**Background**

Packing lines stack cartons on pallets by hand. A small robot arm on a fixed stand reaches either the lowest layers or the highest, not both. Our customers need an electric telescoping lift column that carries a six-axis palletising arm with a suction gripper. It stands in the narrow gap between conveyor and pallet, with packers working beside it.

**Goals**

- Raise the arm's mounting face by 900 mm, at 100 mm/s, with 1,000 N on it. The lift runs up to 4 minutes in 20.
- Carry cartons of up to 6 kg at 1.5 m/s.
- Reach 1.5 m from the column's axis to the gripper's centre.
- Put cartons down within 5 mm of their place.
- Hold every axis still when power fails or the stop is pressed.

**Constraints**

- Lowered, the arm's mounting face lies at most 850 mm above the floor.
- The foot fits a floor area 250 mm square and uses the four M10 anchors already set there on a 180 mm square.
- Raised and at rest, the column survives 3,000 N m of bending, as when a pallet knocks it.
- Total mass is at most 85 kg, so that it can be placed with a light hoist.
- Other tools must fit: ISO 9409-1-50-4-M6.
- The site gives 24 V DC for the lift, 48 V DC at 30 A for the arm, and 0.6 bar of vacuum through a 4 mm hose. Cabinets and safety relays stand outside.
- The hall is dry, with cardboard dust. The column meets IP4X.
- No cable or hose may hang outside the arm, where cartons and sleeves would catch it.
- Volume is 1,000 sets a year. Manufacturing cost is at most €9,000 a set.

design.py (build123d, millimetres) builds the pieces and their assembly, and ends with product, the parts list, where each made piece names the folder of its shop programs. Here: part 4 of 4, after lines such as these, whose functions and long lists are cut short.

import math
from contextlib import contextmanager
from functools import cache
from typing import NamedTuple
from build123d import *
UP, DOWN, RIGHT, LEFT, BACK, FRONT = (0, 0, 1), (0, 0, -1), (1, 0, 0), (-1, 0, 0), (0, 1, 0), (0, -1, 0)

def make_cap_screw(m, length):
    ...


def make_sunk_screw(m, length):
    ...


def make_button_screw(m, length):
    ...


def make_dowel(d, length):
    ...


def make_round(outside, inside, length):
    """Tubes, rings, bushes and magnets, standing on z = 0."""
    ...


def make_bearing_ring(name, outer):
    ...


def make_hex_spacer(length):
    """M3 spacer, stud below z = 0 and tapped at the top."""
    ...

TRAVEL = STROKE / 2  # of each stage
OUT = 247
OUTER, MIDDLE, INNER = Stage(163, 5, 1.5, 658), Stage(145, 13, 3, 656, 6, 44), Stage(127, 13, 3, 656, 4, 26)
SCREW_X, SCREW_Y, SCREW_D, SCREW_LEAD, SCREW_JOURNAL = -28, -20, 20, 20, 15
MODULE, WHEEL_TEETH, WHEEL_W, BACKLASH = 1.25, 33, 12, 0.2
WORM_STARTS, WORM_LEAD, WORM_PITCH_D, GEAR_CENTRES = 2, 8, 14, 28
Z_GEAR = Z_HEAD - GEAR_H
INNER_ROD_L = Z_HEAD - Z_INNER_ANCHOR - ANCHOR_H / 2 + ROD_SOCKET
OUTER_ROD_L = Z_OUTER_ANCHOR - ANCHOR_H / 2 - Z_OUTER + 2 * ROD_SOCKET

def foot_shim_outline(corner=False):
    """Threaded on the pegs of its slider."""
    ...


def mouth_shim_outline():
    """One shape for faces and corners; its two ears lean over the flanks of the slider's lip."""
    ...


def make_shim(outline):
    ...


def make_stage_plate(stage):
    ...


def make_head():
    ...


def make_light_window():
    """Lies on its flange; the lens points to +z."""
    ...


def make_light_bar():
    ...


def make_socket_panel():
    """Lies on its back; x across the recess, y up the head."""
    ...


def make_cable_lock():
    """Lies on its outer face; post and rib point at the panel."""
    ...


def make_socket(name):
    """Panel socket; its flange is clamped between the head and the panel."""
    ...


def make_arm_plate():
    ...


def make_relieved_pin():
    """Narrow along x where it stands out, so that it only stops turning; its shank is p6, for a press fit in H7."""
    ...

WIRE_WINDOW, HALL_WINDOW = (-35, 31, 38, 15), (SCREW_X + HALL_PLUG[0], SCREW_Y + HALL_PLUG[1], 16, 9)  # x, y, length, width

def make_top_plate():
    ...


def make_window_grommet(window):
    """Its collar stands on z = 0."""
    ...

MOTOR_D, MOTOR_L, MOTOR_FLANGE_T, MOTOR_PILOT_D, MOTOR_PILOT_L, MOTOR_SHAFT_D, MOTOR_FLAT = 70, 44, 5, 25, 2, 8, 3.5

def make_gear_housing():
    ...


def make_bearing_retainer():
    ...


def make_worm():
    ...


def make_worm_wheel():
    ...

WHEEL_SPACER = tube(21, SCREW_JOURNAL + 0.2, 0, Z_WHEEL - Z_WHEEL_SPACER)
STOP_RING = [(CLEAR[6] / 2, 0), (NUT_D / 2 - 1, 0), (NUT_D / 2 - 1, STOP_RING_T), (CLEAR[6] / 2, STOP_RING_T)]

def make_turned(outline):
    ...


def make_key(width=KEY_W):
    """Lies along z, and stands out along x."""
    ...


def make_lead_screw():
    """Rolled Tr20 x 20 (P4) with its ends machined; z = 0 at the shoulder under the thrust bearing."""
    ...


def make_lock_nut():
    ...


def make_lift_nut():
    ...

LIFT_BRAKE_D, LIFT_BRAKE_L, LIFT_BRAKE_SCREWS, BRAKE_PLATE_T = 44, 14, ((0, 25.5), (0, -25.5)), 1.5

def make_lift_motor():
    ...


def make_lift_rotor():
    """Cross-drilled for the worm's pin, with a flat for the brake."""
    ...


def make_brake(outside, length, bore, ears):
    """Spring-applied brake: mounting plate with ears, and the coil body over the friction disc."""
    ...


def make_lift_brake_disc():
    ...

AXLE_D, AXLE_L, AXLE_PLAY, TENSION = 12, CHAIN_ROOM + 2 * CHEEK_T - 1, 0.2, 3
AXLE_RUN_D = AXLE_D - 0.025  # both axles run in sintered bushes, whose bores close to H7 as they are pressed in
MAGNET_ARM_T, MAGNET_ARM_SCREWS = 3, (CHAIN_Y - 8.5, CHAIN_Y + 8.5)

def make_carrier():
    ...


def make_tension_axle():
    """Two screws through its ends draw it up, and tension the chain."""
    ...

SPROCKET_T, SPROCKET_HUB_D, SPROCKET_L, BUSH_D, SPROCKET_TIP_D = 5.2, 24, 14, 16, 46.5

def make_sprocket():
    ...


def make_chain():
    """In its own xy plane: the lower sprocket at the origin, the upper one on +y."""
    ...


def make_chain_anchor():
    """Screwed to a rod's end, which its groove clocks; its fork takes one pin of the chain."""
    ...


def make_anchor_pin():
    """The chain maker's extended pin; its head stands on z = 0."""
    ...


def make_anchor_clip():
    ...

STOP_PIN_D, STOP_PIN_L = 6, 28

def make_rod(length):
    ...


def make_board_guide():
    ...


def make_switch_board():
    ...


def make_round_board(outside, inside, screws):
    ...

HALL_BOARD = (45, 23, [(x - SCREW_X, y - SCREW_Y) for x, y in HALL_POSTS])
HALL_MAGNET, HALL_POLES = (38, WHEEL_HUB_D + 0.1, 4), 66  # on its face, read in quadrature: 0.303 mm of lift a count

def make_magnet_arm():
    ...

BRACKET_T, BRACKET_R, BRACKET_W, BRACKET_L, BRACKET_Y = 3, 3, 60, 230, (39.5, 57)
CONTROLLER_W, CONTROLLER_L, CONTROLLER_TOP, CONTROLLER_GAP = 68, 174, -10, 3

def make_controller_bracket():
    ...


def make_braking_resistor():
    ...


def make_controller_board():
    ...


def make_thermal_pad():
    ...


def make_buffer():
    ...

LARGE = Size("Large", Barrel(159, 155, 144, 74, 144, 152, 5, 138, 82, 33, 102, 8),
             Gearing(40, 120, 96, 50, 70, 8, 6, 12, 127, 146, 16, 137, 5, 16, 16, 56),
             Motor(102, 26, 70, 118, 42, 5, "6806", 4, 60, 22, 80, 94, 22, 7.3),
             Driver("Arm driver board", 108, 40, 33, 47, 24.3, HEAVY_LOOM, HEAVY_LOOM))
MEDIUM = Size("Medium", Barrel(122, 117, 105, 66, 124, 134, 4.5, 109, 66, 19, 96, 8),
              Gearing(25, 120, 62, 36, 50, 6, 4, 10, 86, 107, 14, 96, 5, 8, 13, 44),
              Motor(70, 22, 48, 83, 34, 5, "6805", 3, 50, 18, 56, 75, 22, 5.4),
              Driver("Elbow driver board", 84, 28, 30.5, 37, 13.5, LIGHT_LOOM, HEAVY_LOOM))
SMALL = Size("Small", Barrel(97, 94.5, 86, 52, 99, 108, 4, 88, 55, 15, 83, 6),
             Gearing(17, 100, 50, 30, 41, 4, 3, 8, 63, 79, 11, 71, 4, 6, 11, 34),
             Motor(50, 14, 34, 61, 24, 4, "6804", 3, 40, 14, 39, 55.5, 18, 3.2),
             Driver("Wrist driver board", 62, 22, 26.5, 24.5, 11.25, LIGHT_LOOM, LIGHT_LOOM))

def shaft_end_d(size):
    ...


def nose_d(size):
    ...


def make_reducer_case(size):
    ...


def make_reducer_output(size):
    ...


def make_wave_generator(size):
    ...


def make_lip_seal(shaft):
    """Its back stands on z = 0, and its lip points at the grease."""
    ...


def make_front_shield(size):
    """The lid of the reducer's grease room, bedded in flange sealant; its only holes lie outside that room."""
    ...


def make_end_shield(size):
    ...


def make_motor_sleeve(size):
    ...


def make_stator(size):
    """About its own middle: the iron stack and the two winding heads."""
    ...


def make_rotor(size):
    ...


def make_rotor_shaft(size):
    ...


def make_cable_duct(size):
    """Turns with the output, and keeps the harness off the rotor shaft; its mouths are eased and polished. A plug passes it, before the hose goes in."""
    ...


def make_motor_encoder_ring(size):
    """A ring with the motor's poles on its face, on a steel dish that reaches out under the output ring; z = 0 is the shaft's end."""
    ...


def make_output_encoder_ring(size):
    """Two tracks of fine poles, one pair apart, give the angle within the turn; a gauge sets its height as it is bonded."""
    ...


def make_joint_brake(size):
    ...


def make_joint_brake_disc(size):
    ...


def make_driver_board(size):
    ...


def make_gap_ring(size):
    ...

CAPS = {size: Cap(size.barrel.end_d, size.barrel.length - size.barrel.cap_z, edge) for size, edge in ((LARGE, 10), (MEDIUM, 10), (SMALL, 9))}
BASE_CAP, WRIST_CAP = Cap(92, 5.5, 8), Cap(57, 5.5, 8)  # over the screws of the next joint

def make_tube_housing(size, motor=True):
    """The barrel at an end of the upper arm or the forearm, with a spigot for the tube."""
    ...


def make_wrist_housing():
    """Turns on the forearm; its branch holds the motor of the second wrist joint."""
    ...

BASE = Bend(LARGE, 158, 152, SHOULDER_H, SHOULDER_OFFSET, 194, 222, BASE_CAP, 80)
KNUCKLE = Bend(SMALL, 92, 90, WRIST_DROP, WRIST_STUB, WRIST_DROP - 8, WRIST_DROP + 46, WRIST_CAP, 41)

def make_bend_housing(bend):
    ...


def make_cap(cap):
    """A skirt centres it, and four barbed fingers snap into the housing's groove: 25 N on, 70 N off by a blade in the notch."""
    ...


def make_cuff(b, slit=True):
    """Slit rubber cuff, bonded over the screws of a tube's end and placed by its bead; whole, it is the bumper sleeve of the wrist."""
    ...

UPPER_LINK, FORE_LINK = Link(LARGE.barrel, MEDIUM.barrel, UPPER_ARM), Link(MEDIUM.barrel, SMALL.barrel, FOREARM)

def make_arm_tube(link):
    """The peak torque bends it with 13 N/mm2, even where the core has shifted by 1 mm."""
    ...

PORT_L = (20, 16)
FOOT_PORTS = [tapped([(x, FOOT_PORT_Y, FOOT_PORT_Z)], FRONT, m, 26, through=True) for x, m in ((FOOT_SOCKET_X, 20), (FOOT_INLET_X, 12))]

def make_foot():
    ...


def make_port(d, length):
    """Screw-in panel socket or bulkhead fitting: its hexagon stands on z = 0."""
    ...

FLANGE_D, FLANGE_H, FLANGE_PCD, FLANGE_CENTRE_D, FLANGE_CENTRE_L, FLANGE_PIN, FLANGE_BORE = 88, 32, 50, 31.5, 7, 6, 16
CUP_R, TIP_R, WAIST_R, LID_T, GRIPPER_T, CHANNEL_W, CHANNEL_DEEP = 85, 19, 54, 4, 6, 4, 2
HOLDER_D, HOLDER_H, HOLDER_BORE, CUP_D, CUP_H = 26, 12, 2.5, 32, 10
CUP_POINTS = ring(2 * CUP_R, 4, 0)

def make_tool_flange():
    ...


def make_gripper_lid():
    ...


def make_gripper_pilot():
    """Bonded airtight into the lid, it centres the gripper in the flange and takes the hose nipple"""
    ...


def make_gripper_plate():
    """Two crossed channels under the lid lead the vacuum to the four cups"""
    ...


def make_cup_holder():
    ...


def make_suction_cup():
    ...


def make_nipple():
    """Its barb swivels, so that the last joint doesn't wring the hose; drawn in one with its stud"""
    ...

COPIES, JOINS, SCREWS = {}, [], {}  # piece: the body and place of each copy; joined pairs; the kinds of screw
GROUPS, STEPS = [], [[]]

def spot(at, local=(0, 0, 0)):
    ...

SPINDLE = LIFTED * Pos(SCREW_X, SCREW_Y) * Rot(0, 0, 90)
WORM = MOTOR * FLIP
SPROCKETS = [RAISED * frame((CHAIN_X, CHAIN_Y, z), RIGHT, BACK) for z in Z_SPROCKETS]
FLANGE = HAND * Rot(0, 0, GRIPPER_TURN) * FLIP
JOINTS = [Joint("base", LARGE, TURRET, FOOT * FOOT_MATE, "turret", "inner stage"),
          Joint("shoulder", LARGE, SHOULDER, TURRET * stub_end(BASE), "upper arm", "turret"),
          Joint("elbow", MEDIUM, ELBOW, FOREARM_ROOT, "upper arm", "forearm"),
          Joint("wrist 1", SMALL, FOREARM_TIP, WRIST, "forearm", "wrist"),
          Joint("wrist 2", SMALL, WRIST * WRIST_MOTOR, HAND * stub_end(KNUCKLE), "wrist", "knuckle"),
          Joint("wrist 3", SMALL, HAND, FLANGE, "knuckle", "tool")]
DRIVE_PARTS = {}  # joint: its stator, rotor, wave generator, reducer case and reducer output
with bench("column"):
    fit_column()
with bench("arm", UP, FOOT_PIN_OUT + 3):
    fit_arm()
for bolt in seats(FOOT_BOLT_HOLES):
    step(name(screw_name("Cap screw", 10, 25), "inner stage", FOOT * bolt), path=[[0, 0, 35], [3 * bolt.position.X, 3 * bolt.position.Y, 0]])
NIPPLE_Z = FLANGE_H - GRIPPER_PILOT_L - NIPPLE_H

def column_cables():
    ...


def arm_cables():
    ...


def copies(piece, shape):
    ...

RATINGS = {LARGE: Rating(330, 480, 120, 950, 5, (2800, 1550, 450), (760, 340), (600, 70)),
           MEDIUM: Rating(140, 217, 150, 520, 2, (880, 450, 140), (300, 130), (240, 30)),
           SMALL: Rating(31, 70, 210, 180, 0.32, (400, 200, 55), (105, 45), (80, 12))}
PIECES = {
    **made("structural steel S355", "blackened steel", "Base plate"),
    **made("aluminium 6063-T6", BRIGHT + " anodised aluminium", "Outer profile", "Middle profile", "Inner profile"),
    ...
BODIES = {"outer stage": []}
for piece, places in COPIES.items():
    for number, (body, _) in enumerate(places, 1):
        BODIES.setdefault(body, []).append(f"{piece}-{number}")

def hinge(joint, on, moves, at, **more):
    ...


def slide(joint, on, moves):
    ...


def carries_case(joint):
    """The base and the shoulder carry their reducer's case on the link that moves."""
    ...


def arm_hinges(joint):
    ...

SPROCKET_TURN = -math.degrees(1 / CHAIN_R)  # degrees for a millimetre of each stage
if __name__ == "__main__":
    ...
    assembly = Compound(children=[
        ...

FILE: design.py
        *copies("Foot corner shim", make_shim(foot_shim_outline(corner=True))),  # Foot corner shim
        *copies("Mouth shim", make_shim(mouth_shim_outline())),  # Mouth shim
        *copies("Middle plate", make_stage_plate(MIDDLE)),  # Middle plate
        *copies("Inner plate", make_stage_plate(INNER)),  # Inner plate
        *copies("Buffer", make_buffer()),  # Buffer
        *copies("Head", make_head()),  # Head
        *copies("Light window", make_light_window()),  # Light window
        *copies("Light bar", make_light_bar()),  # Light bar
        *copies("Socket panel", make_socket_panel()),  # Socket panel
        *copies("Cable lock", make_cable_lock()),  # Cable lock
        *copies("Power socket", make_socket("power")),  # Power socket
        *copies("Signal socket", make_socket("signal")),  # Signal socket
        *copies("Network socket", make_socket("network")),  # Network socket
        *copies("Arm plate", make_arm_plate()),  # Arm plate
        *copies("Relieved pin", make_relieved_pin()),  # Relieved pin
        *copies("Top plate", make_top_plate()),  # Top plate
        *copies("Wire grommet", make_window_grommet(WIRE_WINDOW)),  # Wire grommet
        *copies("Hall lead grommet", make_window_grommet(HALL_WINDOW)),  # Hall lead grommet
        *copies("Gear housing", make_gear_housing()),  # Gear housing
        *copies("Bearing retainer", make_bearing_retainer()),  # Bearing retainer
        *copies("Lead screw", make_lead_screw()),  # Lead screw
        *copies("Lift nut", make_lift_nut()),  # Lift nut
        *copies("Stop ring", make_turned(STOP_RING)),  # Stop ring
        *copies("Wheel spacer", make_turned(WHEEL_SPACER)),  # Wheel spacer
        *copies("Key", make_key()),  # Key
        *copies("Worm wheel", make_worm_wheel()),  # Worm wheel
        *copies("Ring magnet", make_round(*HALL_MAGNET)),  # Ring magnet
        *copies("Wheel nut, thread lock", make_lock_nut()),  # Wheel nut, thread lock
        *copies("Worm", make_worm()),  # Worm
        *copies("Lift motor", make_lift_motor()),  # Lift motor
        *copies("Lift rotor", make_lift_rotor()),  # Lift rotor
        *copies("Lift brake", make_brake(LIFT_BRAKE_D, LIFT_BRAKE_L, MOTOR_SHAFT_D, LIFT_BRAKE_SCREWS)),  # Lift brake
        *copies("Lift brake disc", make_lift_brake_disc()),  # Lift brake disc

        *copies("Hall board", make_round_board(*HALL_BOARD)),  # Hall board
        *copies("Carrier", make_carrier()),  # Carrier
        *copies("Sprocket", make_sprocket()),  # Sprocket
        *copies("Sprocket bush", make_round(BUSH_D + 0.03, AXLE_D + 0.05, SPROCKET_L)),  # Sprocket bush
        *copies("Tension axle", make_tension_axle()),  # Tension axle
        *copies("Chain", make_chain()),  # Chain
        *copies("Chain anchor", make_chain_anchor()),  # Chain anchor
        *copies("Anchor pin", make_anchor_pin()),  # Anchor pin
        *copies("Anchor clip", make_anchor_clip()),  # Anchor clip
        *copies("Inner rod", make_rod(INNER_ROD_L)),  # Inner rod
        *copies("Outer rod", make_rod(OUTER_ROD_L)),  # Outer rod
        *copies("Stop pin", make_dowel(STOP_PIN_D, STOP_PIN_L)),  # Stop pin
        *copies("Magnet arm", make_magnet_arm()),  # Magnet arm
        *copies("Switch magnet", make_round(6, 0, MAGNET_ARM_T)),  # Switch magnet
        *copies("Board guide", make_board_guide()),  # Board guide
        *copies("Switch board", make_switch_board()),  # Switch board
        *copies("Controller bracket", make_controller_bracket()),  # Controller bracket
        *copies("Braking resistor", make_braking_resistor()),  # Braking resistor
        *copies("Standoff", make_round(4.2, 3, BRACKET_T + CONTROLLER_GAP)),  # Standoff
        *copies("Thermal pad", make_thermal_pad()),  # Thermal pad
        *copies("Controller board", make_controller_board()),  # Controller board
        *copies("Foot", make_foot()),  # Foot
        *copies("Arm socket", make_port(FOOT_PORTS[0].d, PORT_L[0])),  # Arm socket
        *copies("Vacuum inlet", make_port(FOOT_PORTS[1].d, PORT_L[1])),  # Vacuum inlet
        *copies("Base housing", make_bend_housing(BASE)),  # Base housing
        *copies("Base cap", make_cap(BASE_CAP)),  # Base cap
        *copies("Shoulder housing", make_tube_housing(LARGE)),  # Shoulder housing
        *copies("Upper arm tube", make_arm_tube(UPPER_LINK)),  # Upper arm tube
        *copies("Elbow housing", make_tube_housing(MEDIUM)),  # Elbow housing
        *copies("Forearm root", make_tube_housing(MEDIUM, motor=False)),  # Forearm root
        *copies("Forearm tube", make_arm_tube(FORE_LINK)),  # Forearm tube
        *copies("Forearm tip", make_tube_housing(SMALL)),  # Forearm tip
        *copies("Wrist housing", make_wrist_housing()),  # Wrist housing
        *copies("Wrist sleeve", make_cuff(SMALL.barrel, slit=False)),  # Wrist sleeve
        *copies("Knuckle", make_bend_housing(KNUCKLE)),  # Knuckle
        *copies("Knuckle cap", make_cap(WRIST_CAP)),  # Knuckle cap
        *copies("Tool flange", make_tool_flange()),  # Tool flange
        *copies("Gripper lid", make_gripper_lid()),  # Gripper lid
        *copies("Gripper pilot", make_gripper_pilot()),  # Gripper pilot
        *copies("Gripper plate", make_gripper_plate()),  # Gripper plate
        *copies("Hose nipple", make_nipple()),  # Hose nipple
        *copies("Cup holder", make_cup_holder()),  # Cup holder
        *copies("Suction cup", make_suction_cup()),  # Suction cup
        *copies("Arm driver board", make_driver_board(LARGE)),  # Arm driver board
        *copies("Elbow driver board", make_driver_board(MEDIUM)),  # Elbow driver board
        *copies("Wrist driver board", make_driver_board(SMALL)),  # Wrist driver board
        *copies("Large cap", make_cap(CAPS[LARGE])),  # Large cap
        *copies("Large cuff", make_cuff(LARGE.barrel)),  # Large cuff
        *copies("Large gap ring", make_gap_ring(LARGE)),  # Large gap ring
        *copies("Large reducer case", make_reducer_case(LARGE)),  # Large reducer case
        *copies("Large reducer output", make_reducer_output(LARGE)),  # Large reducer output
        *copies("Large wave generator", make_wave_generator(LARGE)),  # Large wave generator
        *copies("Large reducer seal", make_lip_seal(nose_d(LARGE))),  # Large reducer seal
        *copies("Large shaft seal", make_lip_seal(shaft_end_d(LARGE))),  # Large shaft seal
        *copies("Large front shield", make_front_shield(LARGE)),  # Large front shield
        *copies("Large cable duct", make_cable_duct(LARGE)),  # Large cable duct
        *copies("Large end shield", make_end_shield(LARGE)),  # Large end shield
        *copies("Large motor sleeve", make_motor_sleeve(LARGE)),  # Large motor sleeve
        *copies("Large stator", make_stator(LARGE)),  # Large stator
        *copies("Large rotor", make_rotor(LARGE)),  # Large rotor
        *copies("Large rotor shaft", make_rotor_shaft(LARGE)),  # Large rotor shaft
        *copies("Large brake", make_joint_brake(LARGE)),  # Large brake
        *copies("Large brake disc", make_joint_brake_disc(LARGE)),  # Large brake disc
        *copies("Large motor encoder ring", make_motor_encoder_ring(LARGE)),  # Large motor encoder ring
        *copies("Large output encoder ring", make_output_encoder_ring(LARGE)),  # Large output encoder ring
        *copies("Medium cap", make_cap(CAPS[MEDIUM])),  # Medium cap
        *copies("Medium cuff", make_cuff(MEDIUM.barrel)),  # Medium cuff
        *copies("Medium gap ring", make_gap_ring(MEDIUM)),  # Medium gap ring
        *copies("Medium reducer case", make_reducer_case(MEDIUM)),  # Medium reducer case
        *copies("Medium reducer output", make_reducer_output(MEDIUM)),  # Medium reducer output
        *copies("Medium wave generator", make_wave_generator(MEDIUM)),  # Medium wave generator
        *copies("Medium reducer seal", make_lip_seal(nose_d(MEDIUM))),  # Medium reducer seal
        *copies("Medium shaft seal", make_lip_seal(shaft_end_d(MEDIUM))),  # Medium shaft seal
        *copies("Medium front shield", make_front_shield(MEDIUM)),  # Medium front shield
        *copies("Medium cable duct", make_cable_duct(MEDIUM)),  # Medium cable duct
        *copies("Medium end shield", make_end_shield(MEDIUM)),  # Medium end shield
        *copies("Medium motor sleeve", make_motor_sleeve(MEDIUM)),  # Medium motor sleeve
        *copies("Medium stator", make_stator(MEDIUM)),  # Medium stator
        *copies("Medium rotor", make_rotor(MEDIUM)),  # Medium rotor
        *copies("Medium rotor shaft", make_rotor_shaft(MEDIUM)),  # Medium rotor shaft
        *copies("Medium brake", make_joint_brake(MEDIUM)),  # Medium brake
        *copies("Medium brake disc", make_joint_brake_disc(MEDIUM)),  # Medium brake disc
        *copies("Medium motor encoder ring", make_motor_encoder_ring(MEDIUM)),  # Medium motor encoder ring
        *copies("Medium output encoder ring", make_output_encoder_ring(MEDIUM)),  # Medium output encoder ring
        *copies("Small cap", make_cap(CAPS[SMALL])),  # Small cap
        *copies("Small cuff", make_cuff(SMALL.barrel)),  # Small cuff
        *copies("Small gap ring", make_gap_ring(SMALL)),  # Small gap ring
        *copies("Small reducer case", make_reducer_case(SMALL)),  # Small reducer case
        *copies("Small reducer output", make_reducer_output(SMALL)),  # Small reducer output
        *copies("Small wave generator", make_wave_generator(SMALL)),  # Small wave generator
        *copies("Small reducer seal", make_lip_seal(nose_d(SMALL))),  # Small reducer seal
        *copies("Small shaft seal", make_lip_seal(shaft_end_d(SMALL))),  # Small shaft seal
        *copies("Small front shield", make_front_shield(SMALL)),  # Small front shield
        *copies("Small cable duct", make_cable_duct(SMALL)),  # Small cable duct
        *copies("Small end shield", make_end_shield(SMALL)),  # Small end shield
        *copies("Small motor sleeve", make_motor_sleeve(SMALL)),  # Small motor sleeve
        *copies("Small stator", make_stator(SMALL)),  # Small stator
        *copies("Small rotor", make_rotor(SMALL)),  # Small rotor
        *copies("Small rotor shaft", make_rotor_shaft(SMALL)),  # Small rotor shaft
        *copies("Small brake", make_joint_brake(SMALL)),  # Small brake
        *copies("Small brake disc", make_joint_brake_disc(SMALL)),  # Small brake disc
        *copies("Small motor encoder ring", make_motor_encoder_ring(SMALL)),  # Small motor encoder ring
        *copies("Small output encoder ring", make_output_encoder_ring(SMALL)),  # Small output encoder ring
        *copies("Bearing 626 inner ring", make_bearing_ring("626", False)),  # Bearing 626 inner ring
        *copies("Bearing 626 outer ring", make_bearing_ring("626", True)),  # Bearing 626 outer ring
        *copies("Bearing 3202 inner ring", make_bearing_ring("3202", False)),  # Bearing 3202 inner ring
        *copies("Bearing 3202 outer ring", make_bearing_ring("3202", True)),  # Bearing 3202 outer ring
        *copies("Bearing 6804 inner ring", make_bearing_ring("6804", False)),  # Bearing 6804 inner ring
        *copies("Bearing 6804 outer ring", make_bearing_ring("6804", True)),  # Bearing 6804 outer ring
        *copies("Bearing 6805 inner ring", make_bearing_ring("6805", False)),  # Bearing 6805 inner ring
        *copies("Bearing 6805 outer ring", make_bearing_ring("6805", True)),  # Bearing 6805 outer ring
        *copies("Bearing 6806 inner ring", make_bearing_ring("6806", False)),  # Bearing 6806 inner ring
        *copies("Bearing 6806 outer ring", make_bearing_ring("6806", True)),  # Bearing 6806 outer ring
        *copies("Button screw M3x8", make_button_screw(3, 8)),  # Button screw M3x8
        *copies("Cap screw M3x6", make_cap_screw(3, 6)),  # Cap screw M3x6
        *copies("Cap screw M3x6, thread lock", make_cap_screw(3, 6)),  # Cap screw M3x6, thread lock
        *copies("Cap screw M3x10", make_cap_screw(3, 10)),  # Cap screw M3x10
        *copies("Cap screw M3x10, thread lock", make_cap_screw(3, 10)),  # Cap screw M3x10, thread lock
        *copies("Cap screw M3x40, thread lock", make_cap_screw(3, 40)),  # Cap screw M3x40, thread lock
        *copies("Cap screw M3x50, thread lock", make_cap_screw(3, 50)),  # Cap screw M3x50, thread lock
        *copies("Cap screw M4x10, thread lock", make_cap_screw(4, 10)),  # Cap screw M4x10, thread lock
        *copies("Cap screw M4x12, thread lock", make_cap_screw(4, 12)),  # Cap screw M4x12, thread lock
        *copies("Cap screw M4x16, thread lock", make_cap_screw(4, 16)),  # Cap screw M4x16, thread lock
        *copies("Cap screw M4x25, thread lock", make_cap_screw(4, 25)),  # Cap screw M4x25, thread lock
        *copies("Cap screw M4x50, thread lock", make_cap_screw(4, 50)),  # Cap screw M4x50, thread lock
        *copies("Cap screw M4x60, thread lock", make_cap_screw(4, 60)),  # Cap screw M4x60, thread lock
        *copies("Cap screw M5x16, thread lock", make_cap_screw(5, 16)),  # Cap screw M5x16, thread lock
        *copies("Cap screw M5x20, thread lock", make_cap_screw(5, 20)),  # Cap screw M5x20, thread lock
        *copies("Cap screw M6x20, thread lock", make_cap_screw(6, 20)),  # Cap screw M6x20, thread lock
        *copies("Cap screw M6x35, thread lock", make_cap_screw(6, 35)),  # Cap screw M6x35, thread lock
        *copies("Cap screw M8x25, thread lock", make_cap_screw(8, 25)),  # Cap screw M8x25, thread lock
        *copies("Cap screw M10x25, thread lock", make_cap_screw(10, 25)),  # Cap screw M10x25, thread lock
        *copies("Dowel 3x10", make_dowel(3, 10)),  # Dowel 3x10
        *copies("Dowel 3x16", make_dowel(3, 16)),  # Dowel 3x16
        *copies("Dowel 4x10", make_dowel(4, 10)),  # Dowel 4x10
        *copies("Dowel 6x10", make_dowel(6, 10)),  # Dowel 6x10
        *copies("Dowel 8x24", make_dowel(8, 24)),  # Dowel 8x24
        *copies("Dowel 12x30", make_dowel(AXLE_RUN_D, AXLE_L)),  # Dowel 12x30
        *copies("Spacer M3x18", make_hex_spacer(18)),  # Spacer M3x18
        *copies("Spacer M3x22", make_hex_spacer(22)),  # Spacer M3x22
        *copies("Spacer M3x25", make_hex_spacer(25)),  # Spacer M3x25
        *copies("Sunk screw M3x10, thread lock", make_sunk_screw(3, 10)),  # Sunk screw M3x10, thread lock
        *copies("Sunk screw M3x12", make_sunk_screw(3, 12)),  # Sunk screw M3x12
        *copies("Sunk screw M4x12, thread lock", make_sunk_screw(4, 12)),  # Sunk screw M4x12, thread lock
        *copies("Sunk screw M4x16, thread lock", make_sunk_screw(4, 16)),  # Sunk screw M4x16, thread lock
        *copies("Sunk screw M5x10, thread lock", make_sunk_screw(5, 10)),  # Sunk screw M5x10, thread lock
        *copies("Sunk screw M5x16, thread lock", make_sunk_screw(5, 16)),  # Sunk screw M5x16, thread lock
        *copies("Sunk screw M5x20, thread lock", make_sunk_screw(5, 20)),  # Sunk screw M5x20, thread lock
        *copies("Sunk screw M6x20, thread lock", make_sunk_screw(6, 20)),  # Sunk screw M6x20, thread lock
        *copies("Sunk screw M10x45, thread lock", make_sunk_screw(10, 45)),  # Sunk screw M10x45, thread lock
        *copies("Sunk screw M10x80, thread lock", make_sunk_screw(10, 80)),  # Sunk screw M10x80, thread lock
    ])

    product = {
        "name": "Telescoping lift column with a six-axis palletising robot arm",
        "yearly": 1000,
        "pieces": PIECES,
        "bodies": BODIES,
        "joins": JOINS,
        "joints": [slide("middle stage", "outer stage", "middle stage"), slide("lift", "middle stage", "inner stage"),
                   hinge("lower sprocket", "middle stage", "lower sprocket", SPROCKETS[0]), hinge("upper sprocket", "middle stage", "upper sprocket", SPROCKETS[1]),
                   hinge("lead screw", "inner stage", "lead screw", SPINDLE * Pos(0, 0, Z_GEAR)), hinge("worm", "inner stage", "worm", WORM),
                   *[part for joint in JOINTS for part in arm_hinges(joint)]],
        "stops": [{"joint": "lift", "at": -OUT, "between": ["Buffer-1", "Middle plate-1"]}, {"joint": "lift", "at": TRAVEL - OUT, "between": ["Stop ring-1", "Lift nut-1"]}],
        "couples": [{"follows": "lead screw", "drive": "lift", "ratio": 360 / SCREW_LEAD, "between": ["Lead screw-1", "Lift nut-1"], "unit": True},
                    {"follows": "worm", "drive": "lead screw", "ratio": -WHEEL_TEETH / WORM_STARTS, "between": ["Worm-1", "Worm wheel-1"]},
                    {"follows": "lower sprocket", "drive": "lift", "ratio": SPROCKET_TURN, "between": ["Sprocket-1", "Anchor pin-1"], "belt": "Chain-1"},
                    {"follows": "upper sprocket", "drive": "lower sprocket", "between": ["Sprocket-2", "Sprocket-1"], "belt": "Chain-1"},
                    {"follows": "middle stage", "drive": "lower sprocket", "ratio": 1 / SPROCKET_TURN, "between": ["Anchor pin-2", "Sprocket-1"], "belt": "Chain-1"},
                    *[{"follows": joint.name + " rotor", "drive": joint.name, "ratio": joint.size.gear.ratio * (1 if carries_case(joint) else -1),
                       "between": [DRIVE_PARTS[joint.name][2], DRIVE_PARTS[joint.name][4]], "unit": True} for joint in JOINTS]],
        # The chain doubles the travel: 2,400 N at 50 mm/s here lift both stages and 1,000 N on the arm plate at 100 mm/s.
        "drives": [{"joint": "lift", "by": ["Lift motor-1", "Lift rotor-1"], "rated": 2400, "peak": 4800, "speed": 50, "brake": True},
                   *[{"joint": joint.name, "by": list(DRIVE_PARTS[joint.name][:2]), "rated": RATINGS[joint.size].rated, "peak": RATINGS[joint.size].peak,
                      "speed": RATINGS[joint.size].speed, "brake": True} for joint in JOINTS]],
        # At 0.6 bar of vacuum the four cups hold 181 N. With a load the controller keeps the tool to 2 m/s and 2.3 m/s2, which asks 86 N
        #   at a friction of 0.5; the base's full speed at full reach would ask 151 N. The check valve and the vacuum switch are in the cabinet.
        "tools": [{"on": "Gripper plate-1", "at": spot(FLANGE, (0, 0, FLANGE_H + LID_T + GRIPPER_T)), "payload_kg": 6}],
        # Column: 24 V, 21 A from an outside supply through its safety contactors, to the power socket and the controller.
        #   The controller's bridge feeds the motor (three-core lead), and its 3.3 V rail the motor's Hall sensors, the Hall board and the
        #   two end switches; the light bar takes 24 V. Above 27 V a chopper leads what lowering gives back into the braking resistor.
        #   The brake's coil and the enable of the gate supply hang on a 24 V line of their own, through the safety relay and the signal socket:
        #   the stop button drops the brake and the bridge, whatever the motor feeds back. Signal and network sockets end on the controller.
        # Arm: 48 V, 30 A (40 A for 2 s) and the data pair come from its cabinet, which holds the fuse and the chopper and shares that current
        #   among the joints. Its stop button ramps the joints down, drops their brakes and then cuts the rail (stop category 1).
        #   From the socket in the foot 4 mm2 run from board to board as far as the elbow; a 10 A fuse there feeds 0.75 mm2 to the wrists, 8 A in all.
        #   Each board feeds its motor (lasting and peak: 20 and 29 A on four pins a phase, 11 and 17 A on two, 3.8 and 8.5 A on one) and,
        #   pulsed to 24 V, its brake; it reads each encoder ring with a chip on its underside, from its own 5 V and 3.3 V rails.
        #   The last board's second plug is spare, for a tool's cable.
        # Vacuum: one hose from the inlet in the foot through all six ducts to the gripper.
        # Each lead ends in a keyed plug with a relief boot; only the sockets on the boards are drawn
        "cables": column_cables() + arm_cables(),
        # Each harness is threaded with its plugs on, then the hose, and plugged in as each joint and the head are fitted; the steps leave that out
        "order": GROUPS + STEPS[0],
        "show": [{"move": {"lift": -OUT + 20, "shoulder": 15, "elbow": 20, "wrist 1": 35}, "seconds": 1.5},
                 {"move": {"lift": TRAVEL - OUT - 10, "shoulder": 10, "elbow": -25, "wrist 1": -15}, "seconds": 1.5},
                 {"move": {"base": 120, "wrist 2": 20, "wrist 3": 90}, "seconds": 1.5},
                 {"move": {"lift": 0, "base": 0, "shoulder": 0, "elbow": 0, "wrist 1": 0, "wrist 2": 0, "wrist 3": 0}, "seconds": 1.5}],
        # Four M10 anchors through the base plate hold it to the floor; they come with the site, and are not drawn
        "stands": False,
        "mounted": ["Base plate-1"],
        # The column with its plates weighs 34 kg; the arm's 38 kg are an estimate.
        # The volts are the column's; the arm has its own 48 V rail
        "spec": {"grams": 72000, "volts": 24, "loads": [{"on": "Arm plate-1", "newtons": 1000, "way": list(DOWN)}], "mates": [["Tool flange-1", "PCD 50"]],
                 "flows": [{"of": "air", "bar": 0.6, "in": spot(FLANGE, (x, y, FLANGE_H + LID_T + GRIPPER_T + HOLDER_H + 4)), "out": spot(FLANGE, (0, 0, NIPPLE_Z + 1)), "bore": 2} for x, y, _ in CUP_POINTS]},
    }
